## Background
House surveyors crawl under floors to look for cracks, damp and rot. The work is dirty and sometimes unsafe. They need a tracked crawl space inspection robot that an operator drives by radio from outside while watching its cameras. It will be sold from a catalogue of inspection equipment to survey firms, whose staff carry it to a new house every day.

## Goals
- Enter through a 600 × 600 mm floor hatch, work under 350 mm of headroom and pass gaps 300 mm wide.
- Climb a 150 mm step and a 30 degree slope, and drive at 0.2 m/s or more.
- Aim a zoom camera from level to at least 80 degrees up, and at least 80 degrees to either side, and give the distance needed to measure a crack.
- Report temperature and humidity.
- Run for 2.8 hours on a charge at a mean draw of 45 W. The battery is changed on site without tools.
- Stay put when the radio link is lost, and not run away when power is lost.

## Constraints
- Mass with battery: 14 kg at most, as one person carries it.
- Lifting point: 240 N upward.
- Battery system: 25.2 V nominal, to suit the charger already in the catalogue.
- Surroundings: wet sand, dust and splashed water, IP54.
- Volume: 100 a year.
- Catalogue price: about 20,000 euros. Tooling made for this product may cost 10,000 euros in all.
- The maker is a small builder of inspection machines. Two fitters assemble the robots with hand tools and an arbor press.

---

## What the crawl space asks for

I take 12 kg as the design mass, so the weight is 12 × 9.81 = 118 N. A 30 degree slope then needs 118 × sin 30° = 59 N of pull. Turning on the spot is as hard. With 250 mm of track on the ground, tracks 170 mm apart and a friction of 0.7, each track needs 0.7 × 118 × 250 / 4 / 170 = 30 N, one forward and one back. The 240 N lift is twice the weight.

## Over 150 mm, under 350 mm

| Choice | Option | Result |
|---|---|---|
| Step | Plain oval tracks with their axles above the edge | Over 300 mm high, so under 50 mm is left for a camera |
| Step | Driven flippers at the front | Their axle must cross the track drives, and the arms stand in the camera's view |
| Step | **One driven tail with two free wheels** | One sealed axle; raised, it carries radio and driving camera |
| Track motors | Across the hull | 110 mm long with encoder; the hull is 98 mm inside |
| Track motors | **Lengthwise, side by side** | Fits, but needs a bevel stage |
| Covers | Injection moulded | The moulds alone would use up the tooling money |
| Covers | **Sintered nylon** | No tooling |

The tracks are 112 mm high over the cleats. The tail pivots 97 mm above the ground and its wheels sit 156 mm out. At the lower end of travel they reach 72 mm below the track line. Raised fully, their tyres are the highest point of the robot, at 281 mm. The camera head swings within 117 mm of its pan axis, inside the deck's half width of 125 mm.

## Two motors in a 98 mm hull

Each 36 mm gear motor gives 1.5 N m at 110 rpm. The 2:1 bevel stage makes that about 2.8 N m at 55 rpm. The belt's cord runs at a radius of 44.6 mm, so each track pulls 2.8 / 0.0446 = 63 N, and both pull 126 N against the slope's 59 N. The sprocket moves 14 × 20 = 280 mm of belt a turn, which gives 0.26 m/s.

The motor's keyed shaft only plugs into the pinion. The pinion runs in two bearings of its own, so tooth forces stay out of the gearbox. At the 5 N m peak, the sprocket shaft has 9.5 mm of section left under the gear's keyseat: 16 × 5000 / (π × 9.5³) = 30 MPa of shear. The tooth force, 5000 / 18.9 = 265 N, acts 16 mm from the keyseat's far end and adds 265 × 16 × 32 / (π × 9.5³) = 50 MPa of bending. Together that is 72 MPa, or 144 with a notch factor of 2; stainless 303 yields at about 240.

The belt is natural rubber round an aramid band 56 × 0.8 mm. Lugs inside it enter the sprocket's pockets and run in the idler's groove, which keeps the belt on. Three rollers and two slide rails a side carry the lower run. Two jack screws a side set the tension.

## A tail that pushes, holds and gives way

Lifting half the robot's weight with the arm level takes 59 × 0.156 = 9.2 N m. A 0.9 N m motor on a 40:1 worm at about 40 % efficiency gives 14 N m. The worm's lead angle is 4.1 degrees, below the friction angle of about 6, so it holds the tail without a brake.

A fall on to the tail could strip the gears, so a ball clutch slips at about 20 N m. The worm's thrust is then 20 / 0.0301 = 665 N, taken by a double-row angular contact bearing with a static rating of 5.4 kN. An absolute encoder on the axle still knows the angle after a slip.

## Aiming the head

Pan and tilt each have the same drive: a small stepper, a 2:1 belt and a 50:1 worm. Direct servos would need current to hold the picture still; a worm does not. The rated 0.5 N m needs 5 mN m through 100:1, or about 14 mN m after losses. The stepper holds 30 mN m, but at rest; its torque at the 750 rpm of a fast pan must still be checked. Each bronze wheel is clamped to its hub by a disc spring and slips when the head is knocked.

The head carries a 36x zoom camera, a laser distance sensor and a spot lamp on one aluminium tray, which keeps them aligned.

## Materials and processes at 100 a year

| Pieces | Material | Process and what it asks |
|---|---|---|
| Track plates, tail arms | Aluminium 6061-T6, 4 mm | Laser cut, then bored, drilled or milled: flat parts; most screws in the plates countersunk |
| Floor, top plate | Aluminium 5052-H32, 2 mm | Laser cut, top plate folded: bend reliefs, clinch nuts |
| Bulkhead, worm housing | 6061-T6 | Milled; dowels fix the gear centres |
| Bearing housings | 6061-T6 | Turned, with flanges |
| Tail hubs | 7075-T6 | Turned and broached |
| Yoke | Steel S355, 2 mm | Laser cut, folded, reamed in line |
| Covers, shells, battery tray | PA12 | Sintered: walls mostly 2 to 2.5 mm, gaps of 0.2 to 0.3 mm, heat-set inserts |
| Sprockets, idlers, rollers | Acetal | Turned; sprockets and idlers also milled |
| Sprocket shafts, idler axles, tail axle | Stainless 303 | Turned; keyseats milled |
| Tail worm | 42CrMo4 | Turned, thread hardened, journals ground |
| Pan and tilt worm wheels | Phosphor bronze | Turned and hobbed |
| Belts, tail tyres | Natural rubber | Cured in moulds |

The tooling money goes to belts and tyres. Motors, bevel gears, the tail's worm wheel, bearings, cameras, radio, computer and battery are bought.

## Sand, water and moving cables

Lip seals close the drive and tail shafts, an oiled felt ring the pan collar, and foam, rubber or sealant the seams. The track covers' rims stand 1 mm from the belt's edge.

Two 3 mm cables climb through the hollow pan shaft and lie in slack loops in the head. The tail's 4 mm cable runs through its axle. 

## Building it and opening it again

The fitters build motors, clutch, worm unit, pan unit and head on the bench, with hand tools and an arbor press for bearings and clinch nuts. The hull sides are joined by the bulkhead; the top, tail drive, tracks and tail follow, then nose, deck and head. The floor goes on last, before only the battery and its door, because the main board's plugs face down. Eight screws drop it again to reach fuse and plugs. A belt comes off sideways, with its idler and rollers inside it, after its cover, outer plate and outer slide rail.

The battery slides out at the rear behind a door with two captive thumb screws.

## Check against the brief

| Target | Verdict |
|---|---|
| Hatch, headroom, gap | Met: 495 mm long with the tail raised, for 600; 281 mm high at most, for 350; 253 mm wide over screw heads, for 300 |
| 150 mm step | To be tested; the tail has the torque, but grip on the edge decides |
| 30 degree slope | Pull met, 126 N against 59 N; grip to be tested, and the hull's rear skids scrape at the slope's foot, as they touch at 29 degrees of pitch; they shield floor and door there, and their drag must be part of that test |
| 0.2 m/s | Met at rated speed, 0.26 m/s |
| Camera aim | Met: 90 degrees up and to each side, 80 asked |
| Crack measurement | To be tested; camera and distance sensor are fitted |
| Temperature, humidity | Met by a probe at the rear |
| 2.8 hours at 45 W | To be tested; with 5 Ah cells a new pack would just reach it, 25.2 × 5 / 45 = 2.8 h, with no reserve for cold or ageing. The bay has room for only seven cells, so these are ones of the same size with 5.8 Ah: 25.2 × 5.8 / 45 = 3.2 h, which leaves 14 % of the charge for cold and ageing; a pack too worn for 2.8 hours is replaced |
| Battery change | Met, no tools |
| Link lost | To be tested; the controller holds the tracks |
| Power lost | To be tested; a relay shorts the motors, and I expect a creep of about 20 mm/s at 30 degrees |
| 14 kg | Estimated at 12.7 kg, a little over my design mass, which makes the slope's pull 62 N; to be weighed |
| 240 N lift | Met: 240 × 106 / 4 / 482 = 13 MPa in the handle bar, and 120 × 48 / 159 = 36 MPa in each strap if the robot hangs nose down and pulls it sideways; 6061-T6 yields at about 240 MPa |
| 25.2 V | Met: 7 × 3.6 V; the charger's plug has yet to be matched to the pack |
| IP54 | To be tested; sand would groove the soft stainless 303 under the lip seals, which needs hardened sleeves |
| Price, tooling | Not costed; parts, hours and moulds must be priced before release. Sintered covers, one drive design for pan and tilt, and only two moulded rubber parts serve them |

I accept the first of these weak spots; the others stay open:
- The deck lifts off only after the head and yoke.
- A 1 N m peak at the head asks about 27 of the stepper's 30 mN m, so speed must drop there or the stepper grow.
- The tail clutch's slip torque depends on its grease, so it must be measured greased and dry.
- In the tail axle only 1.25 mm stays between the right hub's keyseat and the cable bore, so that end needs a test at 30 N m, half as much again as the clutch's 20, because a dry clutch slips later; if it yields, the axle needs a stronger steel.

design.py (build123d, millimetres) builds the pieces and their assembly, and ends with product, the parts list, where each made piece names the folder of its shop programs. Its other words: bodies: what moves as one, the first standing still; joins: how the copies of a body hold; joints: a tree, each at 0 in the pose drawn; couples: gears, screws, belts and cables; rolls: how it runs on the floor; cables: drawn only; order: each copy with the way it comes from, and how far; show: about six seconds of the product at work; along: threaded on before the wire is fixed; yearly: how many are made in a year; spec: the ratings, loads, sizes and flows of such a product; drives: what moves each axis; tools: tool points with their payload. Part 1 of 6:

FILE: design.py
"""Tracked crawl space inspection robot with a pan-tilt camera head and a climbing tail.

The nose points to -y, the robot's left side is +x, and the front axle lies over y = 0.
"""
import functools
import math

from build123d import *


# ---- pose
PAN, TILT, LEAN = 47, 21, 21

# ---- tracks
AXLE_Z, WHEELBASE = 56, 250
BELT_X, BELT_W, BELT_R, BELT_T = 85, 62, 46, 4
CLEAT_PITCH, CLEAT_H, CLEAT_ROOT, CLEAT_TIP, CLEAT_BEVEL, FIRST_CLEAT = 20, 10, 4.4, 2.8, 4, 12
LUG_W, LUG_H, LUG_ROOT, LUG_TIP = 16, 5.5, 14.5, 10  # drive lugs inside the belt
POCKETS, POCKET_R, POCKET_FLOOR, POCKET_MOUTH, POCKET_CORNER, SPROCKET_TURN = 14, 34.5, 10.6, 15.2, 4.2, 36  # where the lugs enter the sprocket
CORD_R, CORD_W, CORD_T = POCKETS * CLEAT_PITCH / (2 * math.pi), 56, 0.8  # the band inside the belt that carries its pull
FLIGHT_W, FLIGHT_L = 1.6, 18  # ribs of the mould's drum, on which the band is wound: they leave a nick under each end of a cleat
WHEEL_R, WHEEL_W, GROOVE_W, GROOVE_R = BELT_R - BELT_T, 40, 17, 35.5
WHEEL_X = BELT_X - WHEEL_W / 2
LIGHT_HOLES, LIGHT_D, LIGHT_R = 6, 12, 26  # lightening holes of the wheels
PLATE_X, PLATE_T, TRACK_GAP = 49, 4, 60
OUTER_X, OUTER_R, KEEL_Z = PLATE_X + PLATE_T + TRACK_GAP, 36, 14  # the plates stay clear of the belt and of the ground
TOE_SEAM, TOE_SEAM_W, TOE_SEAM_DEPTH = (-BELT_R - 1, -37), 1, 0.4  # the seam in each inner plate ahead of the nose is a groove
ROLLER_D, ROLLER_X, ROLLER_Y, ROLLER_BEARING, SPACER_D = 30, (60, 106), (64, 125, 186), (10, 19, 5), 10  # sealed 6800
ROLLER_AXLES = [(y, AXLE_Z + ROLLER_D / 2 - WHEEL_R) for y in ROLLER_Y]
SLIDE_T, SLIDE_H, SLIDE_GAP, SLIDE_BOSS, SLIDE_PIP = 6, 13, 1, 17, (12.5, 0.8)  # rails over the belt's edges, which bear it between the rollers
SPACERS = ROLLER_AXLES + [(y, AXLE_Z + 18) for y in (95, 155)]  # the upper two let a slack belt dip under the deck's skirt
BLOCK_Y, BLOCK_T, BLOCK_H, TAKE_UP = 197, 10, 25, 3  # belt tensioner
BLOCK_SCREWS, JACKS, JACK_L = [(BLOCK_Y, AXLE_Z + dz) for dz in (-8, 8)], (57, 109), 60
KEY_WINDOW = (42, 186, 16)  # in the outer plates: a ball driver reaches the jack screws
WHEEL_BEARING, WHEEL_SEAL, WHEEL_FLANGE, WHEEL_BOLT_R = (12, 28, 8), (17, 28, 7), 50, 21  # 6001 and DIN 3760
FLANGE_T, SPIGOT_L, BEARING_AT = 4, 3.5, 5  # bearing housings, from the plate's face
DRIVE_SUNK, DRIVE_SHOULDER = 2, (24, 1.5)  # the sprocket shaft's fixed bearing lies so deep in the inner plate, and its housing clamps it there
SHAFT_X, SHAFT_SEAT, HUB_X, HUB_L, RELIEF_X, END_FLOAT = 28.5, 15, 69, 28, 48.9, 0.3  # sprocket shaft
GEAR_KEY_X, GEAR_KEY_L, GEAR_KEY_W, GEAR_KEY_IN, GEAR_KEY_OUT = 40.5, 14, 4, 2.5, 1.8  # DIN 6885 A 4 x 4
IDLER_PIN, IDLER_PIN_L, IDLER_SLOT_DEPTH = 8, 2.5, 2.7
CIRCLIPS = {12: (11.5, 1, 1.8, 3.3), 15: (14.3, 1, 2.2, 3.6), 20: (19, 1.2, 2.6, 4)}  # DIN 471: groove, thickness, width, lug
SLIP, GRIP, PRESS, SOFT_PRESS = 0.04, 0.01, 0.01, 0.08  # what a sliding fit takes off a shaft; a bearing's interference on its shaft, in metal and in acetal
PIN_PRESS, TYRE_STRETCH = 0.02, 1.4  # interference of dowels and keys, and of a tail wheel's tyre
KEY_W, KEY_IN, KEY_OUT = 5, 3, 2.3  # DIN 6885 5 x 5
DOWEL, DOWEL_IN = (4, 10), 6  # pressed so deep into one piece, and a slip fit in the other

# ---- track drives
MOTOR_X, MOTOR_Y, MOTOR_D, MOTOR_PCD, MOTOR_BOSS, MOTOR_SHAFT = 22, 38, 36, 28, 22, 8
MOTOR_KEY, PLUG_BORE, PLUG_KEYWAY = (2, 14, 0.8), 8.1, 5.1  # a motor's keyed shaft only plugs into its pinion or worm, so that it takes torque alone
MOTOR_COLLAR, MOTOR_RECESS, SUNK_HEAD = 12, 23.5, 6.2
TRACK_GEARBOX, TAIL_GEARBOX, MOTOR_CAN, MOTOR_ENCODER = 39.5, 33, 57, 14
BEVEL_M, BEVEL_PINION, BEVEL_GEAR, BEVEL_FACE, GEAR_SET, GEAR_HUB = 1.5, 15, 30, 8, 28.5, 20
PINION_BEARING, GEAR_SHIM, GEAR_FACE_X = (17, 26, 5), (12, 18, 0.5), 31.2  # two 6803 to a pinion; a DIN 988 shim sets the gear's mounting distance
BULKHEAD_Y, BULKHEAD_T, BULKHEAD_SPAN, BULKHEAD_SCREWS, BULKHEAD_DOWELS = 24, 10, (-25.5, 19), (-6.5, 6.5), (-14.5, 14.5)  # its face is the pinions' mounting distance
MOTOR_PLATE_SCREWS, MOTOR_PLATE_DOWELS = [(sx * 37, sy * 15.5) for sx in (1, -1) for sy in (1, -1)], [(0, 14), (0, -14)]

# ---- covers
COVER_X, COVER_T, COVER_WALL, COVER_EDGE = OUTER_X + PLATE_T, 4, 2, 3.5
DIMPLES = [(y, AXLE_Z + dz) for y in (52, WHEELBASE - 52) for dz in (-22.5, 22.5)]
DIMPLE_D, DIMPLE_FLOOR, DIMPLE_BLEND, DISC_D, DISC_T, DISC_SEAT = 17, 1.6, 5, 75, 2.2, 24
PANEL_R, PANEL_T, PANEL_LOW, PANEL_LIP, PANEL_PEGS = 67, 2.5, 17.5, 1.3, (-35, 35)
WALL, GAP, SIDE_GAP = 2.5, 0.3, 0.2  # what is sintered or folded stays SIDE_GAP off each inner plate
DECK_HALF, DECK_Z, DECK_FRONT, DECK_REAR, DECK_EDGE, SKIRT_Z = 125, 120, 27, 296, 4, 104
HUMP_Y, HUMP_Z, HUMP_COVE, HUMP_BROW, HUMP_BACK = 192, 186, 32, 9, 45
DECK_SCREWS, SIDE_SCREW = [(s * 41, y) for y in (37, 86, 140) for s in (1, -1)], (195, 126)
NOSE_CENTRE, NOSE_R, CHIN_R, NOSE_EDGE = (25, 58), 62, 30, 3
TRIM_X, TRIM_W, TRIM_L, TRIM_ANGLE, TRIM_SUNK, TRIM_CROWN = 30, 18, 60, 29, 1.2, 2.4
FITTING_Z, FITTING_Y = 138, DECK_REAR - 3
LAN_X, SWITCH_X, CLIMATE_X = -98, 98, -69  # switch and climate probe

# ---- hull
FLOOR_Z, FLOOR_Y, SHEET_T, BEND_R = 32, BULKHEAD_Y + BULKHEAD_T + GAP, 2, 2
SILL_Z, INNER_X, OUTSIDE = FLOOR_Z + SHEET_T, PLATE_X - SIDE_GAP, PLATE_X + PLATE_T
FLOOR_GASKET_T, BED_Z = 1.5, SILL_Z + 1.2  # rails, jambs and motor plate squeeze the floor's rubber gasket by a fifth
MOTOR_PLATE, MOTOR_PLATE_SUNK = (97, 2 * (AXLE_Z - BED_Z), MOTOR_Y - BULKHEAD_Y - BULKHEAD_T), 1.8
RAIL, RAIL_Y, RAIL_SCREWS, FLOOR_SCREWS = (8, 10), (38.5, 290), (50, 140, 215, 275), (62, 130, 205, 284)
RAIL_X, RAIL_Z = PLATE_X - RAIL[0] / 2, BED_Z + RAIL[1] / 2
TRAY_SCREWS, CHIN_SCREWS = [(s * x, y) for x, y in ((32, 158.5), (44.3, 303)) for s in (1, -1)], [(s * 8, BULKHEAD_Y + BULKHEAD_T / 2) for s in (1, -1)]
TOP_Z, TOP_Y, TOP_FLANGE, TOP_SCREW_Z, TOP_SCREWS = DECK_Z - WALL, 30, 17, 107, (55, 100, 145)
SHELF_Y, SHELF_END, SHELF_NECK, RELIEF, TAB_W = 160, 293, INNER_X - SHEET_T - BEND_R - 1, 2.5, 14
SHELF_HOLES, SHELF_HOLE_D = [(0, 198), (-27, 276)], 16
GASKET_X, GASKET_Y, GASKET_W, GASKET_T, GASKET_FITTED, LEDGE_T = 111, (173, 292), 5, 1.5, 1, 2  # a ledge inside the deck presses a foam frame on to the shelf
FOAM_T, FOAM_FITTED, TAPE_W = 2, 1.4, 4  # the other gaskets and the tape are closed-cell foam, squeezed by 30 %
CHANNEL_Y, NOSE_GASKET_W, NOSE_GASKET_Z = TOP_Y + 2, 3.5, 97.5  # the nose seals on the inner plates, and above this height on the top plate's front edge
FELT, FELT_FITTED = (35.6, 44, 2), 1.6  # lies between deck and top plate, and wipes the pan shaft's collar
BEAD, SEAM_REBATE = 2.5, (1, 1.2)  # sealant closes the seams of top plate and rear cover, which stay on in service
BOX_Y, BOX_Z, BOX_R, BOX_CORNER, BACK_Y = 288, 160, 35.5, 14, 321
HEEL_Y, HEEL = 325, [(345, 46.5), (BACK_Y, 31.5)]  # the inner plates end in skids, which meet the ground at 29 degrees, and run on under and past the door's screws
BOX_SCREWS, DOOR_SCREWS, JAMB, INSERT_SUNK = [(376, 114), (326, 68.5)], [(s * 43.5, 53) for s in (1, -1)], 9, 5
DOOR_Y, DOOR_T, DOOR_Z, DOOR_BEVEL, DOOR_PAD = BACK_Y + FOAM_FITTED, 3, (33, 61.2), 2, (3, 5)  # pads so far above and below each screw seat the door on its jambs
THUMB_SCREW, THUMB_NECK, KEEPER = (12, 8, 13), 2.2, (2.3, 6, 0.8)  # head, its height and the shank's length; a washer on its neck keeps it in the door
BATTERY, BATTERY_Y, TRAY_ROOF, TRAY_END, LEAD_IN = (76, 158, 26), 163, 175, BACK_Y - JAMB - GAP, 1.5
BOARD, BOARD_Y, BOARD_DROP, BOARD_T = (84, 126), 229, 25, 1.6  # it hangs face down under the top plate, so that its plugs and its fuse are reached from below
BOARD_Z = TOP_Z - BOARD_DROP
BOARD_HOLES = [(sx * 37.5, sy * 58.5) for sy in (-1, 1) for sx in (1, -1)]
MAIN_PLUGS = {"battery": (8, -44), "tail motor": (3, -33), "switch": (-8.6, -33), "computer": (18, -33), "pan stepper": (30, -46), "pan home": (32, -22), "encoder": (-28, 28), "network": (-14.5, 49), "climate": (-31, 45)}
MAIN_PLUGS |= {"left motor": (-MOTOR_X, -57), "right motor": (MOTOR_X, -57), "head": (5, -59), "tilt stepper": (6.3, -52.7), "video in": (-5, -59), "video out": (-5, -52.5)}
COMPUTER, COMPUTER_AT, ETHERNET, ETHERNET_AT = (56, 85, 24), (52, 238), (50, 70, 18), (-46, 229)
COMPUTER_PORTS, ETHERNET_PORTS, PORT_H = [(8, -35), (-20, -9)], [(13, -28), (17, 0), (-2, 28), (9, 28)], 3
UNIT_FOOT, CLINCH_HOLE, PULL_TAB = 4, 4.2, 20
SOCKET_X, SOCKET_Y, SOCKET_Z, SOCKET_SCREWS = -MAIN_PLUGS["battery"][0], BATTERY_Y - 7, 46, (-14, 14)  # off centre, so that the pack goes in one way up only
BLADES, BLADE_T, BLADE_H, BLADE_IN, BLADE_TAG = (-4, 0, 4), 0.8, 6, 6, (3, 8)  # plus, minus and thermistor
HANDLE_Y, HANDLE_Z, HANDLE_D, STRAP_T, STRAP_HOLES = 315.5, 198, 17, 3, (172, 185)

# ---- tail: s runs along the arms, t forward of them
TAIL_Y, TAIL_Z, TAIL_L, ARM_X, ARM_T, ARM_R = 349, 97, 156, 76, 4, 18
ROD_D, ROD_S, ARM_CABLE_S, HUB_BOLT_R, HUB_BOLTS = 12, (92, TAIL_L), 106, 15.5, 6
ARM_BOSS, HUB_D, HUB_SPIGOT, HUB_SET_X, AXLE_END = 21, 38, 23, 72, 81
TAIL_BEARING, TAIL_SEAL, TAIL_FLANGE, TAIL_BOLT_R = (15, 32, 9), (15, 26, 7), 52, 22  # 6002 and DIN 3760
TAIL_M, TAIL_TEETH, TAIL_WORM_D, TAIL_WHEEL_W, TAIL_THREAD_L = 1.5, 40, 21, 12, 28
THRUST_BEARING, WORM_BEARING = (15, 32, 13), (15, 24, 5)  # a double-row angular contact 3002 takes the worm's thrust both ways, and a 6802 floats
WORM_CASE_Y, WORM_WALLS, WORM_CASE_H, WORM_WINDOW = 309, (15, 61, 69), (38, 30), (88, 6.5)  # where the housing's two walls begin and end, their heights, the opening between them
WORM_FRONT_SCREWS, WORM_REAR_SCREWS = (-12, 12), (-9.5, 9.5)
MOTOR_BAR, MOTOR_BAR_SUNK, MOTOR_BAR_SCREWS, MOTOR_BAR_DOWELS = (68, 38, 8), 3.2, [(sx * 24, sy * 12) for sx in (1, -1) for sy in (1, -1)], [(30, 0), (-30, 0)]
TAIL_MOTOR_Y, TAIL_WORM_Y, WORM_SHOULDER, PLUG_DEPTH = WORM_CASE_Y - MOTOR_BAR[2], 305, 17, 19
KEYWAY_DEPTH, RUN_OUT = 12, (10.6, 4)  # the slotting tool runs out into a groove in the worm's bore
CLUTCH_BORE, CLUTCH_D, CLUTCH_SEAT, CLUTCH_FLANGE, CLUTCH_RING_T = 17, 46, 30, 5, 6
BALLS, BALL_D, BALL_R, DIMPLE_R, DIMPLE_SLOPE = 12, 6, 18, 2.2, 31  # the balls' seats are drill points
CAGE_T, CAGE_BOSS, CLUTCH_KEY_L, WHEEL_KEY, WHEEL_KEY_IN, WHEEL_KEY_OUT = 4, 25, 18, (8, 7, 11), 4, 3.3
DISC_SPRING, DISCS, DISC_FITTED = (50, 25.4, 1.25), 4, 2.15  # DIN 2093 C, 2.85 high when free: 1250 N, with which the greased clutch lets go at about 20 N m
CLUTCH_WASHER, LOCK_NUT = (17, 30, 3), (17, 28, 5)  # KM3
GRINDING_STOCK = 0.1
ENCODER_X, READER_LEAD, READER_SCREWS = -46, (41.6, 21.5), [(TAIL_Y - 37.6, TAIL_Z + dz) for dz in (-14, 14)]
CABLE_BORE, CABLE_SLOT, ARM_BUSH = 6.5, (-27, -11), 10  # the tail's cable runs through its axle
CABLE_SEAL, CABLE_SEAL_DEEP = (4, 7, 7), 4  # shuts that bore round the cable, squeezed by a sixth
POD_FRONT, POD_BACK, POD_LOW, POD_KNEE, POD_FOOT, POD_EDGE, POD_GAP = 29, 25, 75, 96, 19, 6, 0.4
POD_SCREWS, POD_SEAT = [(sx * 40, s) for s in (83, 170) for sx in (1, -1)], 4
POD_SEAM, POD_TONGUE, POD_LIP, POD_RIM = -10, 2.5, 1.3, 4.1  # the rear shell's tongue presses a foam loop into a rebate of the front shell
ROD_RING, EYE_RING, EYE_RING_AT, RING_FITTED, RING_ROOM = (ROD_D, 2), (19, 2), 3.3, 1.6, 2.7  # O-rings round rods and driving camera, squeezed by a fifth
ANTENNA_RING, ANTENNA_GLAND = (6, 1), (8.9, 0.75)  # an O-ring in each antenna's flange
EYE_S, EYE_T, EYE_D, EYE_SCREWS = 143, 38, 27, [(sx * 5.5, 117) for sx in (1, -1)]
LAMP_X, LAMP_S, LAMP_PITCH, LAMP_FIX, LAMP_LENS = 59, 125, 13, 24.5, 10.2
LAMP_W, LAMP_T, LAMP_SUNK = 16, 3, 6  # each lamp's carrier is drawn on to a foam gasket
RADIO, RADIO_S, ANTENNA_X, ANTENNA_S = (66, 34, 12), 122, 62, 140
ANTENNA_L, ANTENNA_SUNK, ANTENNA_WELL, ANTENNA_BED = 50, 17, 13, 6.5  # the antennas lie in grooves, so that a step's edge slides over them
TYRE_R, TYRE_W, TYRE_X, RIM_R, KNOBS, KNOB_H, TAIL_CAP_D = 33.5, 21, 81.5, 24, 26, 2.5, 51
CAP_SEAT, CAP_RING, CAP_GROOVE = (30, 5), (27, 1.5), (27.6, -3.5, 2)  # an O-ring, squeezed by a fifth, holds each cap
GUARD_TOP, GUARD_TIP, GUARD_OUT, GUARD_SEAT, GUARD_SCREWS = 114, 72, 22, 4.5, [(t, 100) for t in (-11.5, 11.5)]

# ---- pan and tilt: u runs along the lens, w above it
PAN_Y, TILT_Z, HEAD_X = 68, 186, -5  # the zoom lens lies over the pan axis, the shell's middle beside it
PIVOT_BEARING, POST_D, POST_BORE, POST_TOP, POST_NOTCH = (20, 32, 7), 20, 12, 149, 138  # 6804
POST_EDGE, POST_WAIST = 2.5, (19, 130, 7)  # the post's rounded head stands on a waist: its diameter, where it begins and its length
PAN_FACE, PAN_D, PAN_RIM, PAN_SPIGOT, PAN_SCREWS = 100, 70, (78, 10), 38, [(sx * 22, sy * 22) for sx in (1, -1) for sy in (1, -1)]
COLLAR_D, COLLAR_T, COLLAR_BOLT_R, COLLAR_BOLTS, RISER_H = 36, 3.5, 15, 6, 4
BASE_Z, BASE_L, YOKE_HALF, YOKE_W, LOBE_R = TOP_Z + COLLAR_T + RISER_H, 136, 78, 30, 21
BASE_SCREWS, PAN_SEAT = [(HEAD_X + s * 57, y) for s in (1, -1) for y in (-10, 10)], 116.5
STUB_SCREW, STUB_DOWELS = (0, 5.5), [(s * 5.8, 4.4) for s in (1, -1)]  # the dowels centre and clock each stub, and carry the tilt torque
STUB_DOWEL, STUB_DOWEL_IN = (3, 10), 5.5  # they stand proud of the yoke, to be pulled
POST_SEAL, POST_SEAL_Z, POST_LEADS = (13.2, 6), 129, [(-2, -1.7 * s) for s in (-1, 1)]  # shuts the post round its two cables
DRUM_U, DRUM_R, DRUM_HALF, DRUM_EDGE, CAP_D, CAP_T, CAP_NECK = 34.5, 37, 92, 10, 53, 2.8, 44
BACK_U, BACK_R, BACK_HALF, BELLY_R, BELLY_HALF, BELLY_COVE, HEAD_EDGE, HEAD_WALL = 55.5, 30, 88.5, 52, 86, 20, 5, 2.2
BELLY_SEAM, SLOT_U, POST_SLOT_U = 45, 20, 23
REAR_SEAM, LIP_W, LIP_T = YOKE_W / 2 + 1.5, -30, 1.6  # the belly cover runs up the back as far as the yoke comes; foam tape lies in both its seams
TUNNEL_R, TUNNEL_W, INNER_WALL = 35.3, POST_D / 2 + 1.5, 1.8  # the post swings in a tunnel of the belly cover
CHAMBER_X, CHAMBER = (26.8, 50.2), [(7.5, -70), (7.5, -8.5), (-12, -8.5), (-35, 5), (-70, 5), (-70, -70)]  # its cables swing in a chamber beside it
HEAD_SEAL, HEAD_SEAL_BORE, HEAD_SEAL_X = (15.4, 6), 14, 43  # and leave that through a seal in its roof
RIB_X, RIB_T = 72.7, 2.2  # ribs in the shells close on foam tape round each cheek, and shut the yoke's slots off
CORD, CORD_SUNK = 2, 1.2  # the shells close on a square foam cord in a groove round the bezel
SCOOP_R, SCOOP_DEPTH, SCOOP_ANGLE = 70, 3.5, 22  # the hollow in the belly over the post
BEZEL_U, BEZEL_BACK, BEZEL_R, SENSOR_X, SENSOR_R, SENSOR_D, SPOT_X, SPOT_D = 72.5, 54, 23, -47, 28.5, 44, 43, 30
RING_D, RING_BORE, RING_H, LENS_GLASS, GLASS_T = 46, 34, 2.6, 40, 2
CHIN_X, CHIN_ANGLE, SENSOR_SQUARE, SENSOR_W = (-24, 33), 44, 27, -3
LENS_TAPE_U, SENSOR_GASKET = 56, (33, 1.5)  # foam shuts the rooms behind the lens's and the sensor's windows
CHEEK_T, CHEEK_IN, TRAY_W, TRAY_T = 8, YOKE_HALF - SHEET_T - 1, 24, 3  # head frame
CHEEK_TOP_SCREWS, EAR_SCREWS, CROWN_SCREWS, END_SCREWS = (-22, 38), [(35, -25.5), (-37, -4.5)], [(HEAD_X + s * 60.5, 30) for s in (-1, 1)], [(HEAD_X + s * 83.5, 42) for s in (1, -1)]
CROWN_SEAT, TRAY_U, CHEEK_BACK, NAPE_SCREWS = 32, (-26, 52), -42, [(x, -18) for x, _ in CROWN_SCREWS]
CHEEK_OUTLINE = [(TRAY_U[1], TRAY_W), (TRAY_U[1], -21), (20, -40), (-18, -40), (CHEEK_BACK, -16), (CHEEK_BACK, 19.5), (TRAY_U[0], TRAY_W)]
CAMERA, CAMERA_SCREWS = (48, -22, 40, 36, 66), [(x, u) for u in (-12, 30) for x in (16, -16)]  # block's side, its ends, barrel and its end
SENSOR, SENSOR_SCREWS = (34, 22, 52, 14), [(SENSOR_X + dx, 44) for dx in (10, -10)]  # width, its ends, depth under the lens axis
SENSOR_FILTER = SENSOR_SQUARE + 3
SINK, SINK_BASE, FINS, FIN_GAP, SINK_SCREWS = (34, 30, 50, 17), 9, 6, 3.5, [(SPOT_X + dx, 45.5) for dx in (8, -8)]
SPOT_SCREWS, BEZEL_SCREWS = [(12.5, 12.5), (-12.5, -12.5)], [(x, 48) for x in (20, -20)]
HEAD_BOARD, HEAD_BOARD_AT, HEAD_BOARD_HOLES, STANDOFF_H = (26, 54), (39, 0), [(0, 21), (0, -21)], 5
ANCHOR_H, ANCHOR_BAR, TIE_W, LINK_D = 14, 3, 2.5, 3  # where the two cables that cross the tilt axis are tied fast, and their size
HEAD_PLUGS = {"trunk": (45, -4), "video": (45, 4), "sensor": (45, -13), "spot": (45, 13), "camera": (32.3, -13), "stepper": (32.3, -4), "home": (32.3, 5)}  # x and u
HEAD_LOOPS, LOOP_WAY = {"trunk": (43, -28, -30), "video": (43, -21, -31)}, (2, 1, 1)  # x, u and w of those two cables' slack loops, and their way there

# ---- worm drive shared by pan and tilt: z along the wheel's axis from the mounting face, the worm at +x along y
FINE_M, FINE_TEETH, FINE_WORM_D, FINE_WHEEL_W, FINE_HUB, MESH_Z, HUB_PIN_Z = 0.8, 50, 11.2, 7, 30, 12, 4.5
HUB_ON, HUB_SEAT, HUB_SEAT_END, HUB_END, SLIP_NUT = 9, 24, 13.5, 26, (16, 22, 5)
SLIP_SPRING, SLIP_FITTED = (31.5, 16.3, 0.8), 1.3  # DIN 2093 C, 1.85 high when free: 600 N, with which the wheel slips on its hub at about 1.6 N m
FINE_WORM_L, FINE_THREAD_L, FINE_WORM_HUB, FINE_WORM_SET, FINE_WORM_Y, SPINDLE = 23, 16, 9, 19.5, -7.7, (4, 55)
BRACKET_T, BRACKET_X, NEAR_LEG, FAR_LEG, LEG_H = 2, (19.5, 40.5), -9, 16.7, 19
SPINDLE_BEARING, BEARING_FLANGE = (4, 9, 4), (10.3, 1)  # F684: one in each leg, its flange outside; they take the belt's pull and the worm's thrust
SPINDLE_SHIM, SPINDLE_COLLAR = (6, 0.5), (8, 5)  # large pulley and collar are pushed against the inner rings before they are locked, which leaves no end float
BRACKET_SCREWS, BRACKET_PIVOT, BRACKET_DOWEL = [(35, -1.5), (35, 9)], (23.5, 10), (3, 6)  # the bracket swings on its dowel until the mesh has no play, 0.12 each way, and is locked by its screws
STEPPER, STEPPER_PITCH, STEPPER_PILOT, PAN_STEPPER_Z, BELT_SET = (20, 38), 16, 15, 15.4, 0.35  # the stepper shifts so far each way to tighten its belt
PULLEYS, BELT_TEETH, PULLEY_CENTRES, PULLEY_Y = (16, 32), 50, 25.49, NEAR_LEG - BRACKET_T - BEARING_FLANGE[1] - SPINDLE_SHIM[1]
HOME_R, HOME_SCREW, PAN_HOME, HOME_PIN, HOME_GAP = 17, (24.5, 9.5), 180, (3, 10), 4
TILT_SKEW = 7  # the tilt drive is turned so far about its axis, which takes its pulley 3 clear of the distance sensor
TILT_HOME = 90 - TILT_SKEW
STOP_R, STOP_ANGLE, STOP_PIN = 20, 103, (4, 12)  # the home pin meets these 3 degrees past each end of the pan
BACKLASH, FINE_BACKLASH, FLAT = 0.08, 0.02, 0.5  # of the module, for fixed centres and for a worm that is set into mesh; depth of a set screw's flat

PITCH = {2: 0.4, 2.5: 0.45, 3: 0.5, 4: 0.7, 5: 0.8, 6: 1}
CLEAR = {2: 2.4, 2.5: 2.9, 3: 3.4, 4: 4.5, 5: 5.5, 6: 6.6}
UP, DOWN = (Align.CENTER, Align.CENTER, Align.MIN), (Align.CENTER, Align.CENTER, Align.MAX)
FLIP, SIDES = Rot(180, 0, 0), (1, -1)


def sin(a):
    return math.sin(math.radians(a))


def cos(a):
    return math.cos(math.radians(a))


def circle_of(r, count, first=0, about=(0, 0)):
    return [(about[0] + r * cos(first + 360 * k / count), about[1] + r * sin(first + 360 * k / count)) for k in range(count)]


def lead_angle(module, worm_d):
    return math.degrees(math.asin(module / worm_d))


def pitch_radius(module, teeth, worm_d):
    return module * teeth / 2 / cos(lead_angle(module, worm_d))


def worm_lead(module, worm_d):
    return math.pi * module / cos(lead_angle(module, worm_d))


WHEEL_FACES = [MESH_Z + s * FINE_WHEEL_W / 2 for s in (-1, 1)]
WORM_Z = TAIL_Z + pitch_radius(TAIL_M, TAIL_TEETH, TAIL_WORM_D) + TAIL_WORM_D / 2
MESH_X = pitch_radius(FINE_M, FINE_TEETH, FINE_WORM_D) + FINE_WORM_D / 2
PAN_STEPPER = (MESH_X + math.sqrt(PULLEY_CENTRES**2 - (PAN_STEPPER_Z - MESH_Z) ** 2), PAN_STEPPER_Z)
TILT_STEPPER = (MESH_X, MESH_Z + PULLEY_CENTRES)
WHEEL_BOLTS = circle_of(WHEEL_BOLT_R, 3, 0, (0, AXLE_Z))
TAIL_BOLTS = circle_of(TAIL_BOLT_R, 3, 90, (TAIL_Y, TAIL_Z))
STRAP_SCREWS = [WORM_Z + dz for dz in WORM_FRONT_SCREWS]  # they go through the inner plates into the worm housing
WORM_CASE_DOWELS = [(HANDLE_Y, WORM_Z), (WORM_CASE_Y + sum(WORM_WALLS[1:]) / 2, WORM_Z)]
BAR_SCREWS = [(BULKHEAD_Y + BULKHEAD_T / 2, AXLE_Z + dz) for dz in BULKHEAD_SCREWS] + [(WORM_CASE_DOWELS[1][0], WORM_Z + dz) for dz in WORM_REAR_SCREWS]
BAR_DOWELS = [(BULKHEAD_Y + BULKHEAD_T / 2, AXLE_Z + dz) for dz in BULKHEAD_DOWELS]
SHEET_SCREWS = [(y, RAIL_Z) for y in RAIL_SCREWS] + [(y, TOP_SCREW_Z) for y in TOP_SCREWS]
THUMB_THREAD = BACK_Y - INSERT_SUNK - DOOR_Y - DOOR_T
DRIVE_BEARING_X, MOUTH, BROW_Y = OUTSIDE - DRIVE_SUNK, BATTERY[0] / 2 + GAP, CHANNEL_Y - FOAM_FITTED


# ---- features. A place is a point on a face with its z pointing out of the material, as a screw's head does.
def at(point, out, x=None):
    return Location(Plane(origin=point, z_dir=out, x_dir=x))


def side(s, x, y, z, turn=0):
    """A place on the left (s = 1) or right (s = -1) that looks outward."""
    return at((s * x, y, z), (s, 0, 0), (0, cos(turn), sin(turn)))


def top(points, z):
    return [Pos(x, y, z) for x, y in points]


def under(points, z):
    return [Pos(x, y, z) * FLIP for x, y in points]


def bosses(places, d, depth):
    with Locations(*places):
        Cylinder(d / 2, depth, align=DOWN)


def holes(places, d, depth):
    with Locations(*places):
        Cylinder(d / 2, depth, align=DOWN, mode=Mode.SUBTRACT)


def spotfaces(places, d, height):
    with Locations(*places):
        Cylinder(d / 2, height, align=UP, mode=Mode.SUBTRACT)


def drilled(places, d, depth):
    """Blind holes that end in the drill's point."""
    holes(places, d, depth)
    with Locations(*[p * Pos(0, 0, -depth) for p in places]):
        Cone(0, d / 2, 0.3 * d, align=DOWN, mode=Mode.SUBTRACT)


def tapped(places, m, depth):
    """Blind threads, drilled three pitches deeper."""
    drilled(places, m - PITCH[m], depth + 3 * PITCH[m])
    holes(places, m, depth)


def countersunk(places, m, depth):
    """For ISO 10642 heads."""
    holes(places, CLEAR[m], depth)
    with Locations(*places):
        Cone(m / 2, 1.12 * m, 0.62 * m, align=DOWN, mode=Mode.SUBTRACT)


def insert_holes(places, m=3, depth=6):
    holes(places, m + 1, depth)


def dowel_holes(places):
    drilled(places, DOWEL[0] - PIN_PRESS, DOWEL_IN + 1)


def block(x, y, z, mode=Mode.ADD):
    with Locations((sum(x) / 2, sum(y) / 2, sum(z) / 2)):
        Box(abs(x[1] - x[0]), abs(y[1] - y[0]), abs(z[1] - z[0]), mode=mode)


def spin(points, mode=Mode.ADD):
    """Revolves a half section of (radius, z) about z."""
    with BuildSketch(Plane.XZ) as half:
        Polygon(*points, align=None)
    revolve(half.sketch, Axis.Z, mode=mode)


def steps(z, sections, bevel, inside=False):
    """The half section of a shaft or bore: (diameter, the z at which it ends) from z on, with its outer corners chamfered."""
    way, points = (1 if inside else -1), [(0, z)]
    for k, (d, end) in enumerate(sections):
        r = d / 2
        cuts = [min(bevel, abs(d - sections[n][0]) / 4) * ((sections[n][0] > d) == inside) if 0 <= n < len(sections) else bevel for n in (k - 1, k + 1)]
        points += [(r + way * cuts[0], z), (r, z + cuts[0])] if cuts[0] else [(r, z)]
        points += [(r, end - cuts[1]), (r + way * cuts[1], end)] if cuts[1] else [(r, end)]
        z = end
    return points + [(0, z)]


def turned(z, sections, bevel=0.5):
    spin(steps(z, sections, bevel))


def bored(z, sections, bevel=0.4):
    spin(steps(z, sections, bevel, True), Mode.SUBTRACT)


def groove(d, z, width, outside):
    spin([(d / 2, z), (outside / 2 + 1, z), (outside / 2 + 1, z + width), (d / 2, z + width)], Mode.SUBTRACT)


def shaft_slot(floor, z, length, width, reach):
    """In a shaft along z, on its +x side, with its middle at z."""
    with BuildSketch(Plane.YZ.offset(floor)) as seat:
        with Locations((0, z)):
            SlotOverall(length, width, rotation=90)
    extrude(seat.sketch, amount=reach, mode=Mode.SUBTRACT)


def keyseat(d, z, length, width=KEY_W, depth=KEY_IN):
    """DIN 6885, width P9."""
    shaft_slot(d / 2 - depth, z, length, width - PIN_PRESS, depth + 1)


def keyway(d, z, width=KEY_W, depth=KEY_OUT):
    block((0, d / 2 + depth), (-width / 2, width / 2), z, Mode.SUBTRACT)


def plug_keyway(z):
    keyway(0, z, MOTOR_KEY[0], PLUG_KEYWAY)


def radial(r, z, angle=0):
    return at((r * cos(angle), r * sin(angle), z), (cos(angle), sin(angle), 0), (0, 0, 1))


def across(sketch, half, edge=0, middle=0):
    """A side profile of (y, z) drawn out to both sides, with rounded edges."""
    with BuildPart() as body:
        extrude(Plane.YZ.offset(middle - half) * sketch, amount=2 * half, dir=(1, 0, 0))
        if edge:
            ends = body.faces().sort_by(Axis.X)
            fillet(ends[0].edges() + ends[-1].edges(), edge)
    return body.part


def folded(points, t, radius):
    """The section of a bent sheet, from its middle line and inner radius."""
    with BuildSketch() as section:
        with BuildLine():
            FilletPolyline(*points, radius=radius + t / 2)
        trace(line_width=t)
    return section.sketch


def near(vertices, *points):
    return [min(vertices, key=lambda v: math.hypot(v.X - x, v.Y - y)) for x, y in points]


# ================================================================ body covers
def deck_body(inset):
    top_z, front, rear = DECK_Z - inset, DECK_FRONT + inset, DECK_REAR - inset
    cove, back, wall_y, roof = HUMP_COVE + inset, HUMP_BACK - inset, HUMP_Y + inset, HUMP_Z - inset
    with BuildSketch() as profile:
        Polygon((front, 80), (rear, 80), (rear, roof), (wall_y, roof), (wall_y, top_z), (front, top_z), align=None)
        for corner, r in (((wall_y, top_z), cove), ((rear, roof), back), ((wall_y, roof), HUMP_BROW - inset), ((front, top_z), DECK_EDGE + 0.5 - inset)):
            fillet(near(profile.vertices(), corner), r)
    return across(profile.sketch, DECK_HALF - inset, DECK_EDGE - inset)


def fitting_places(y=FITTING_Y):
    return [at((x, y, FITTING_Z), (0, 1, 0), (1, 0, 0)) for x in (LAN_X, SWITCH_X, CLIMATE_X)]


def deck_ledges():
    """They lie on the shelf's gasket, with a hood over each of its tabs and a collar round the gear case, and shut the bay off."""
    z, (front, rear), tab_y = TOP_Z + GASKET_FITTED, GASKET_Y, SIDE_SCREW[0]
    hood, top_z = TAB_W / 2 + RELIEF + 1, SIDE_SCREW[1] + TAB_W / 2 + 1
    collar = OUTSIDE + FOAM_FITTED + LEDGE_T
    with BuildPart() as ledges:
        block((-DECK_HALF, DECK_HALF), (SHELF_Y, front + GASKET_W), (z, z + 2.5 * LEDGE_T))
        block((-DECK_HALF, DECK_HALF), (rear - GASKET_W, DECK_REAR), (z, z + LEDGE_T))
        block((-collar, collar), (rear - GASKET_W, DECK_REAR), (z, HUMP_Z))
        for s in SIDES:
            block((s * GASKET_X, s * DECK_HALF), (SHELF_Y, DECK_REAR), (z, z + LEDGE_T))
            block((s * (GASKET_X + GASKET_W - LEDGE_T), s * DECK_HALF), (tab_y - hood - LEDGE_T, tab_y + hood + LEDGE_T), (z, top_z + LEDGE_T))
            block((s * (GASKET_X + GASKET_W), s * DECK_HALF), (tab_y - hood, tab_y + hood), (z, top_z), Mode.SUBTRACT)
        add(deck_body(1), mode=Mode.INTERSECT)
    return ledges.part


def make_shelf_gasket():  # its two ends meet the tape on the gear case
    (front, rear), outer = GASKET_Y, GASKET_X + GASKET_W
    with BuildPart() as gasket:
        block((-outer, outer), (front, rear), (0, GASKET_T))
        block((-GASKET_X, GASKET_X), (front + GASKET_W, rear - GASKET_W), (0, GASKET_T), Mode.SUBTRACT)
        block((-OUTSIDE - FOAM_T, OUTSIDE + FOAM_T), (rear - GASKET_W, rear), (0, GASKET_T), Mode.SUBTRACT)
    return gasket.part


def make_deck():
    with BuildSketch() as below:
        with BuildLine():
            RadiusArc((DECK_FRONT - 1, DECK_Z - 5), (46, SKIRT_Z), 30)
            Polyline((46, SKIRT_Z), (200, SKIRT_Z), (DECK_REAR + 1, SKIRT_Z + 4.5), (DECK_REAR + 1, 70), (DECK_FRONT - 1, 70), (DECK_FRONT - 1, DECK_Z - 5))
        make_face()
    with BuildSketch(Plane.XZ.offset(-BOX_Y - TAPE_W - GAP)) as tape_seat:  # with a lead-in
        half = [(OUTSIDE + FOAM_T, 100), (OUTSIDE + FOAM_T, TOP_Z + GASKET_FITTED), (OUTSIDE + FOAM_FITTED, TOP_Z + GASKET_FITTED + LEAD_IN), (OUTSIDE + FOAM_FITTED, BOX_Z + FOAM_FITTED)]
        Polygon(*half, *[(-x, z) for x, z in half[::-1]], align=None)
    with BuildPart() as deck:
        add(deck_body(0))
        add(deck_body(WALL), mode=Mode.SUBTRACT)
        add(across(below.sketch, DECK_HALF + 1), mode=Mode.SUBTRACT)
        block((WALL - DECK_HALF, DECK_HALF - WALL), (20, 40), (100, DECK_Z - 5), Mode.SUBTRACT)  # the lip over the tracks
        block((-PLATE_X - GAP, PLATE_X + GAP), (DECK_FRONT, 40), (TOP_Z, DECK_Z))  # flush with the nose
        block((-PLATE_X - GAP, PLATE_X + GAP), (20, 40), (100, TOP_Z), Mode.SUBTRACT)
        for place, recess, hole in zip(fitting_places(), (30, 26, 16), (20.2, 19.2, 12.2)):
            bosses([place * Pos(0, 0, 1.2)], recess + 4, WALL + 1.2)
            spotfaces([place], recess, 5)
            holes([place], hole, WALL)
        add(deck_ledges())
        block((-OUTSIDE - GAP, OUTSIDE + GAP), (BOX_Y - 4, DECK_REAR + 1), (100, BOX_Z + GAP), Mode.SUBTRACT)  # the tail's gear case enters here
        extrude(tape_seat.sketch, amount=2 * TAPE_W, mode=Mode.SUBTRACT)
        holes(top([(0, PAN_Y)], DECK_Z), COLLAR_D + 2, WALL)
        holes(under([(0, PAN_Y)], TOP_Z), FELT[1] + GAP, FELT_FITTED)
        holes(top([(x, PAN_Y + y) for x, y in PAN_SCREWS], DECK_Z), 6.5, WALL)
        holes(top(DECK_SCREWS, DECK_Z), CLEAR[3], WALL)
        holes([side(s, DECK_HALF, *SIDE_SCREW) for s in SIDES], CLEAR[3], WALL)
    return deck.part


def nose_body(inset):
    (y, z), big, chin = NOSE_CENTRE, NOSE_R - inset, CHIN_R - inset
    chin_y = y - NOSE_R + CHIN_R
    with BuildSketch() as profile:
        with BuildLine():
            CenterArc((y, z), big, 90, 90)
            CenterArc((chin_y, z), chin, 180, 90)
            Polyline((chin_y, z - chin), (70, z - chin), (70, z + big), (y, z + big))
        make_face()
        fillet(profile.vertices().group_by(Axis.X)[-1], 5)
    return across(profile.sketch, PLATE_X - GAP - inset, NOSE_EDGE - inset)


def trim_place(x):
    return at((x, *NOSE_CENTRE), (0, -cos(TRIM_ANGLE), sin(TRIM_ANGLE)), (1, 0, 0))


def trim_pad(play):
    with BuildPart() as pad:
        with BuildSketch(Plane.XY.offset(NOSE_R - 15)):
            SlotOverall(TRIM_L + 2 * play, TRIM_W + 2 * play, rotation=90)
        extrude(amount=20)
        Cylinder(NOSE_R - TRIM_SUNK, 2 * TRIM_W, rotation=(0, 90, 0), mode=Mode.SUBTRACT)
    return pad.part


def make_nose_insert():
    peak, long_r, cross_r = NOSE_R + TRIM_CROWN, 56, 22
    bend = Axis((0, 0, peak - long_r), (1, 0, 0))
    with BuildSketch(Plane.XZ) as section:
        with Locations((0, peak - cross_r)):
            Circle(cross_r)
    with BuildPart() as insert:
        add(trim_pad(0))
        revolve(section.sketch.rotate(bend, -60), bend, 120, mode=Mode.INTERSECT)
    return insert.part


def nose_gasket_places():
    return [side(1, s * (PLATE_X - FOAM_FITTED + FOAM_T / 2), 0, 0) for s in SIDES]


def make_nose_gasket():  # runs from the bulkhead round the drive shaft to the brow gasket
    (y, z), chin_r, top_r = NOSE_CENTRE, CHIN_R - WALL - NOSE_GASKET_W / 2, NOSE_GASKET_Z + NOSE_GASKET_W / 2 - NOSE_CENTRE[1]
    front = y - NOSE_R + CHIN_R - chin_r
    with BuildPart() as gasket:
        with BuildSketch():
            with BuildLine():
                Line((BULKHEAD_Y, z - chin_r), (front + chin_r, z - chin_r))
                RadiusArc((front + chin_r, z - chin_r), (front, z), chin_r)
                RadiusArc((front, z), (front + top_r, z + top_r), top_r)
                Line((front + top_r, z + top_r), (BROW_Y, z + top_r))
            trace(line_width=NOSE_GASKET_W)
        extrude(amount=FOAM_T / 2, both=True)
    return gasket.part


def make_brow_gasket():
    with BuildPart() as gasket:
        block((-PLATE_X, PLATE_X), (NOSE_GASKET_Z, TOP_Z), (0, FOAM_T))
        block((TAPE_W - PLATE_X - SIDE_GAP, PLATE_X - TAPE_W + SIDE_GAP), (NOSE_GASKET_Z, TOP_Z - 3 + GAP), (0, FOAM_T), Mode.SUBTRACT)
    return gasket.part

def make_nose():
    half, seam, lugs, chin = PLATE_X - GAP, DECK_FRONT - GAP, DECK_SCREWS[:2], NOSE_CENTRE[1] - CHIN_R
    with BuildPart() as brow:  # reaches under the deck, and carries the gasket
        block((-half, half), (seam - 3, seam), (TOP_Z - 3, TOP_Z + 1))
        block((-half, half), (seam, BROW_Y), (TOP_Z - 3, TOP_Z - GAP))
        for s in SIDES:
            block((s * (half - WALL), s * half), (seam, BROW_Y), (82, TOP_Z - 3))
            block((s * (PLATE_X - TAPE_W), s * half), (seam - 3, BROW_Y), (NOSE_GASKET_Z, TOP_Z - 3))
        add(nose_body(0), mode=Mode.INTERSECT)
    with BuildPart() as nose:
        add(nose_body(0))
        add(nose_body(WALL), mode=Mode.SUBTRACT)
        block((-60, 60), (seam, 80), (chin + WALL + 2, 130), Mode.SUBTRACT)
        block((-60, 60), (BULKHEAD_Y - GAP, 80), (chin + WALL, 82), Mode.SUBTRACT)
        block((-60, 60), (FLOOR_Y - GAP, 80), (0, 130), Mode.SUBTRACT)
        add(brow.part)
        for s, place in zip(SIDES, nose_gasket_places()):  # the side walls pass the drive shafts, and have a bed for their gaskets
            block((s * (half - WALL - 0.5), s * 60), (-17, 80), (chin + 9, 82), Mode.SUBTRACT)
            add(place * make_nose_gasket(), mode=Mode.SUBTRACT)
        for x, y in lugs:  # lugs under the top plate
            block((x - math.copysign(4, x), math.copysign(half - 1, x)), (18, seam), (TOP_Z - 10, TOP_Z - 3))
            block((x - 4, x + 4), (18, y + 4), (TOP_Z - 10, TOP_Z - 3))
        bosses(top(lugs, TOP_Z - SHEET_T), 7.6, 8)
        insert_holes(top(lugs, TOP_Z - SHEET_T))
        holes(under(CHIN_SCREWS, chin), CLEAR[3], WALL)
        for s in SIDES:
            add(trim_place(s * TRIM_X) * trim_pad(0.2), mode=Mode.SUBTRACT)
    return nose.part


def cover_body():
    with BuildPart() as body:
        with BuildSketch():
            SlotCenterToCenter(WHEELBASE, 2 * BELT_R)
        extrude(amount=COVER_T)
        fillet(body.faces().sort_by(Axis.Z)[-1].edges(), COVER_EDGE)
    return body.part


def make_track_cover():
    dimples = [(y - WHEELBASE / 2, z - AXLE_Z) for y, z in DIMPLES]
    with BuildPart() as dish:
        with BuildSketch(Plane.XZ) as half:
            Polygon((0, DIMPLE_FLOOR), (5, DIMPLE_FLOOR), (DIMPLE_D / 2, COVER_T), (DIMPLE_D / 2 + 1.4, COVER_T + 1), (0, COVER_T + 1), align=None)
            fillet(near(half.vertices(), (5, DIMPLE_FLOOR)), 3)
        revolve(axis=Axis.Z)
    with BuildPart() as cover:
        add(cover_body())
        with BuildSketch():
            SlotCenterToCenter(WHEELBASE, 2 * BELT_R - 6)
        extrude(amount=COVER_T - COVER_WALL, mode=Mode.SUBTRACT)
        bosses(under(dimples, 0), DIMPLE_D + 1, COVER_T - 1)
        with Locations(*dimples):
            add(dish.part, mode=Mode.SUBTRACT)
        fillet([e for e in cover.faces().filter_by(Plane.XY).sort_by(Axis.Z)[-1].edges() if e.length < 4 * DIMPLE_D], DIMPLE_BLEND)
        holes(top(dimples, COVER_T), CLEAR[4], COVER_T)
        holes(top([(s * WHEELBASE / 2, 0) for s in SIDES], COVER_T), DISC_SEAT + 0.4, COVER_T)  # centres the disc
        holes(top([(y, 0) for y in PANEL_PEGS], COVER_T), 6.4, COVER_T)
    return cover.part


def make_side_panel():
    low, high = PANEL_LOW - AXLE_Z, BELT_R + PANEL_LIP
    with BuildSketch() as outline:
        with Locations((0, (low + high) / 2)):
            Rectangle(WHEELBASE - 60, high - low)
        with Locations(*[(s * WHEELBASE / 2, 0) for s in SIDES]):
            Circle(PANEL_R, mode=Mode.SUBTRACT)
        fillet(outline.vertices().group_by(Axis.Y)[0], 6)
        fillet(outline.vertices().group_by(Axis.Y)[-1], 1)
    with BuildSketch() as section:
        Polygon((low - 1, COVER_T), (BELT_R + 0.1, COVER_T), (BELT_R + 0.1, 0.5), (high, 0.5), (high, COVER_T + PANEL_T), (low - 1, COVER_T + PANEL_T), align=None)
        fillet(near(section.vertices(), (BELT_R, COVER_T)), COVER_EDGE)
        fillet(near(section.vertices(), (high, COVER_T + PANEL_T)), 5.5)
    with BuildPart() as panel:
        extrude(outline.sketch, amount=COVER_T + PANEL_T)
        fillet([e for e in panel.faces().sort_by(Axis.Z)[-1].edges()], 0.9)
        add(across(section.sketch, WHEELBASE / 2), mode=Mode.INTERSECT)
        bosses(top([(y, 0) for y in PANEL_PEGS], COVER_T + 1), 6, 3)
    return panel.part


def make_hub_disc():
    with BuildPart() as disc:
        Cylinder(DISC_D / 2, DISC_T, align=UP)
        fillet(disc.edges().group_by(Axis.Z)[-1], 1.5)
        bosses([Pos(0, 0, 0)], DISC_SEAT, COVER_WALL)
        holes([Pos(0, 0, 0)], DISC_SEAT - 4, COVER_WALL)
    return disc.part


def cleat_places():
    """Each cleat's place, spaced along the cord line, x toward the rear, its own y pointing out of the belt."""
    half_turn, places = math.pi * CORD_R, []
    for k in range(round(2 * (WHEELBASE + half_turn) / CLEAT_PITCH)):
        lap, s = divmod(FIRST_CLEAT + k * CLEAT_PITCH, WHEELBASE + half_turn)
        run = Pos(min(s, WHEELBASE) - WHEELBASE / 2, 0) * Rot(0, 0, -math.degrees(max(s - WHEELBASE, 0) / CORD_R))
        places.append(Rot(0, 0, 180 * lap) * run)
    return places


def make_track_cord():
    with BuildPart() as band:
        with BuildSketch():
            SlotCenterToCenter(WHEELBASE, 2 * CORD_R + CORD_T)
            SlotCenterToCenter(WHEELBASE, 2 * CORD_R - CORD_T, mode=Mode.SUBTRACT)
        extrude(amount=CORD_W / 2, both=True)
    return band.part


def make_track_belt():
    with BuildPart() as tooth:
        with BuildSketch():
            Polygon((-CLEAT_ROOT / 2, BELT_R - 1), (CLEAT_ROOT / 2, BELT_R - 1), (CLEAT_TIP / 2, BELT_R + CLEAT_H), (-CLEAT_TIP / 2, BELT_R + CLEAT_H), align=None)
        extrude(amount=BELT_W / 2, both=True)
        chamfer(tooth.edges().filter_by(Axis.X).group_by(Axis.Y)[-1], CLEAT_BEVEL)
        with BuildSketch():  # drive lug
            Polygon((-LUG_TIP / 2, WHEEL_R - LUG_H), (LUG_TIP / 2, WHEEL_R - LUG_H), (LUG_ROOT / 2, WHEEL_R + 0.3), (-LUG_ROOT / 2, WHEEL_R + 0.3), align=None)
        extrude(amount=LUG_W / 2, both=True)
    with BuildPart() as belt:
        with BuildSketch():
            SlotCenterToCenter(WHEELBASE, 2 * BELT_R)
            SlotCenterToCenter(WHEELBASE, 2 * WHEEL_R, mode=Mode.SUBTRACT)
        extrude(amount=BELT_W / 2, both=True)
        with Locations(*cleat_places()):
            add(tooth.part)
        add(make_track_cord(), mode=Mode.SUBTRACT)
        with Locations(*[p * Pos(0, CORD_R - CORD_T / 2 + 0.02, s * (BELT_W - FLIGHT_L) / 2) for p in cleat_places() for s in SIDES]):
            Box(FLIGHT_W, BELT_T, FLIGHT_L, align=(Align.CENTER, Align.MAX, Align.CENTER), mode=Mode.SUBTRACT)
    return belt.part


def box_profile(inset):
    rear, roof, under_z, back = TAIL_Y + BOX_R - inset, BOX_Z - inset, TAIL_Z - BOX_R + inset, BACK_Y - inset
    with BuildSketch() as profile:
        Polygon((BOX_Y - inset, BED_Z - inset), (back, BED_Z - inset), (back, under_z), (rear, under_z), (rear, roof), (BOX_Y - inset, roof), align=None)
        fillet(near(profile.vertices(), (rear, under_z)), BOX_R - inset)
        fillet(near(profile.vertices(), (rear, roof)), BOX_CORNER - inset)
    return profile.sketch


def case_seam_places():
    return [side(1, s * (PLATE_X + INNER_X - SEAM_REBATE[0]) / 2, 0, 0) for s in SIDES]


def make_case_sealant():  # gunned into the rebate along each edge of the rear cover, and struck off flush
    with BuildPart() as bead:
        with BuildSketch():
            add(box_profile(0))
            add(box_profile(SEAM_REBATE[1]), mode=Mode.SUBTRACT)
        extrude(amount=(SEAM_REBATE[0] + SIDE_GAP) / 2, both=True)
    return bead.part


def make_case_tape():  # over the gear case, where the deck meets it
    with BuildPart() as tape:
        block((-OUTSIDE - FOAM_T, OUTSIDE + FOAM_T), (BOX_Y, BOX_Y + TAPE_W), (TOP_Z, BOX_Z + FOAM_T))
        block((-OUTSIDE, OUTSIDE), (BOX_Y, BOX_Y + TAPE_W), (TOP_Z, BOX_Z), Mode.SUBTRACT)
    return tape.part


def door_screw_places(y=BACK_Y):
    return [at((x, y, z), (0, 1, 0)) for x, z in DOOR_SCREWS]


def lead_in(y, roof, rise):
    """Flares the battery's tunnel, which ends at y."""
    with BuildPart() as funnel:
        for back, wider, higher in ((LEAD_IN, 0, 0), (0, LEAD_IN, rise)):
            with BuildSketch(Plane.XZ.offset(back - y)):
                with Locations((0, FLOOR_Z)):
                    Rectangle(2 * (MOUTH + wider), roof + higher - FLOOR_Z, align=(Align.CENTER, Align.MIN))
        loft(ruled=True)
    add(funnel.part, mode=Mode.SUBTRACT)


def make_rear_cover():
    fixings, lintel = [side(s, INNER_X, y, z) for s in SIDES for y, z in BOX_SCREWS], TAIL_Z - BOX_R
    lip = SILL_Z + BATTERY[2] + GAP  # the door's gasket seals on it, over the pack
    with BuildPart() as cover:
        add(across(box_profile(0), INNER_X))
        add(across(box_profile(WALL), INNER_X + 1), mode=Mode.SUBTRACT)
        bosses(fixings, 9, 9)
        for s in SIDES:
            block((s * (INNER_X - 9), s * INNER_X), (BOX_SCREWS[0][0], TAIL_Y + BOX_R - 1), (BOX_SCREWS[0][1] - 4.5, BOX_SCREWS[0][1] + 4.5))
            block((s * (INNER_X - 9), s * INNER_X), (BOX_SCREWS[1][0] - 4.5, BOX_SCREWS[1][0] + 4.5), (lintel + 1, BOX_SCREWS[1][1]))
            block((s * MOUTH, s * INNER_X), (BACK_Y - JAMB, BACK_Y), (BED_Z, lintel + WALL))
        insert_holes(fixings, depth=7.5)
        holes(door_screw_places(), 5, INSERT_SUNK)
        insert_holes(door_screw_places(), depth=JAMB)
        block((-MOUTH, MOUTH), (BACK_Y - JAMB, BACK_Y), (FLOOR_Z, lip), Mode.SUBTRACT)
        lead_in(BACK_Y, lip, 0)
        with Locations(*case_seam_places()):
            add(make_case_sealant(), mode=Mode.SUBTRACT)
    return cover.part


def make_battery_door():
    (low, high), back = DOOR_Z, DOOR_Y + DOOR_T
    with BuildSketch() as profile:
        Polygon((DOOR_Y, low), (DOOR_Y + 0.8, low + 0.2), (back, low + DOOR_BEVEL), (back, high), (DOOR_Y, high), align=None)
    with BuildPart() as door:
        add(across(profile.sketch, PLATE_X - GAP))
        bosses([ahead(x, -BACK_Y, z + s * DOOR_PAD[1]) for x, z in DOOR_SCREWS for s in SIDES], DOOR_PAD[0], FOAM_FITTED)
        holes(door_screw_places(back), CLEAR[3], DOOR_T)
    return door.part


def make_door_gasket():  # squeezed by 30 %: it seals on lip, jambs and floor, and keeps the pack on its blades
    low, high = DOOR_Z[0], TAIL_Z - BOX_R
    with BuildPart() as gasket:
        with BuildSketch():
            with Locations((0, (low + high) / 2)):
                RectangleRounded(2 * PLATE_X, high - low, 0.5)
            with Locations((0, SILL_Z + BATTERY[2] / 2)):
                RectangleRounded(PULL_TAB + 3, BATTERY[2] - 8, 1, mode=Mode.SUBTRACT)
            with Locations(*DOOR_SCREWS):
                SlotOverall(2 * DOOR_PAD[1] + DOOR_PAD[0] + 2 * GAP, KEEPER[1] + 0.5, rotation=90, mode=Mode.SUBTRACT)
        extrude(amount=FOAM_T)
    return gasket.part


def make_handle_bar():
    half = PLATE_X + PLATE_T
    with BuildPart() as bar:
        turned(-half, [(HANDLE_D, half)])
        tapped([Pos(0, 0, half), Pos(0, 0, -half) * FLIP], 5, 12)
    return bar.part


def make_handle_strap():
    low = STRAP_SCREWS[0]
    with BuildPart() as strap:
        with BuildSketch():
            with Locations((0, (low + HANDLE_Z) / 2)):
                SlotCenterToCenter(HANDLE_Z - low, HANDLE_D + 1, rotation=90)
        extrude(amount=STRAP_T)
        holes(top([(0, z) for z in STRAP_SCREWS], STRAP_T), CLEAR[4], STRAP_T)
        holes(top([(0, z) for z in STRAP_HOLES], STRAP_T), 7, STRAP_T)
        holes(top([(0, HANDLE_Z)], STRAP_T), CLEAR[5], STRAP_T)
    return strap.part
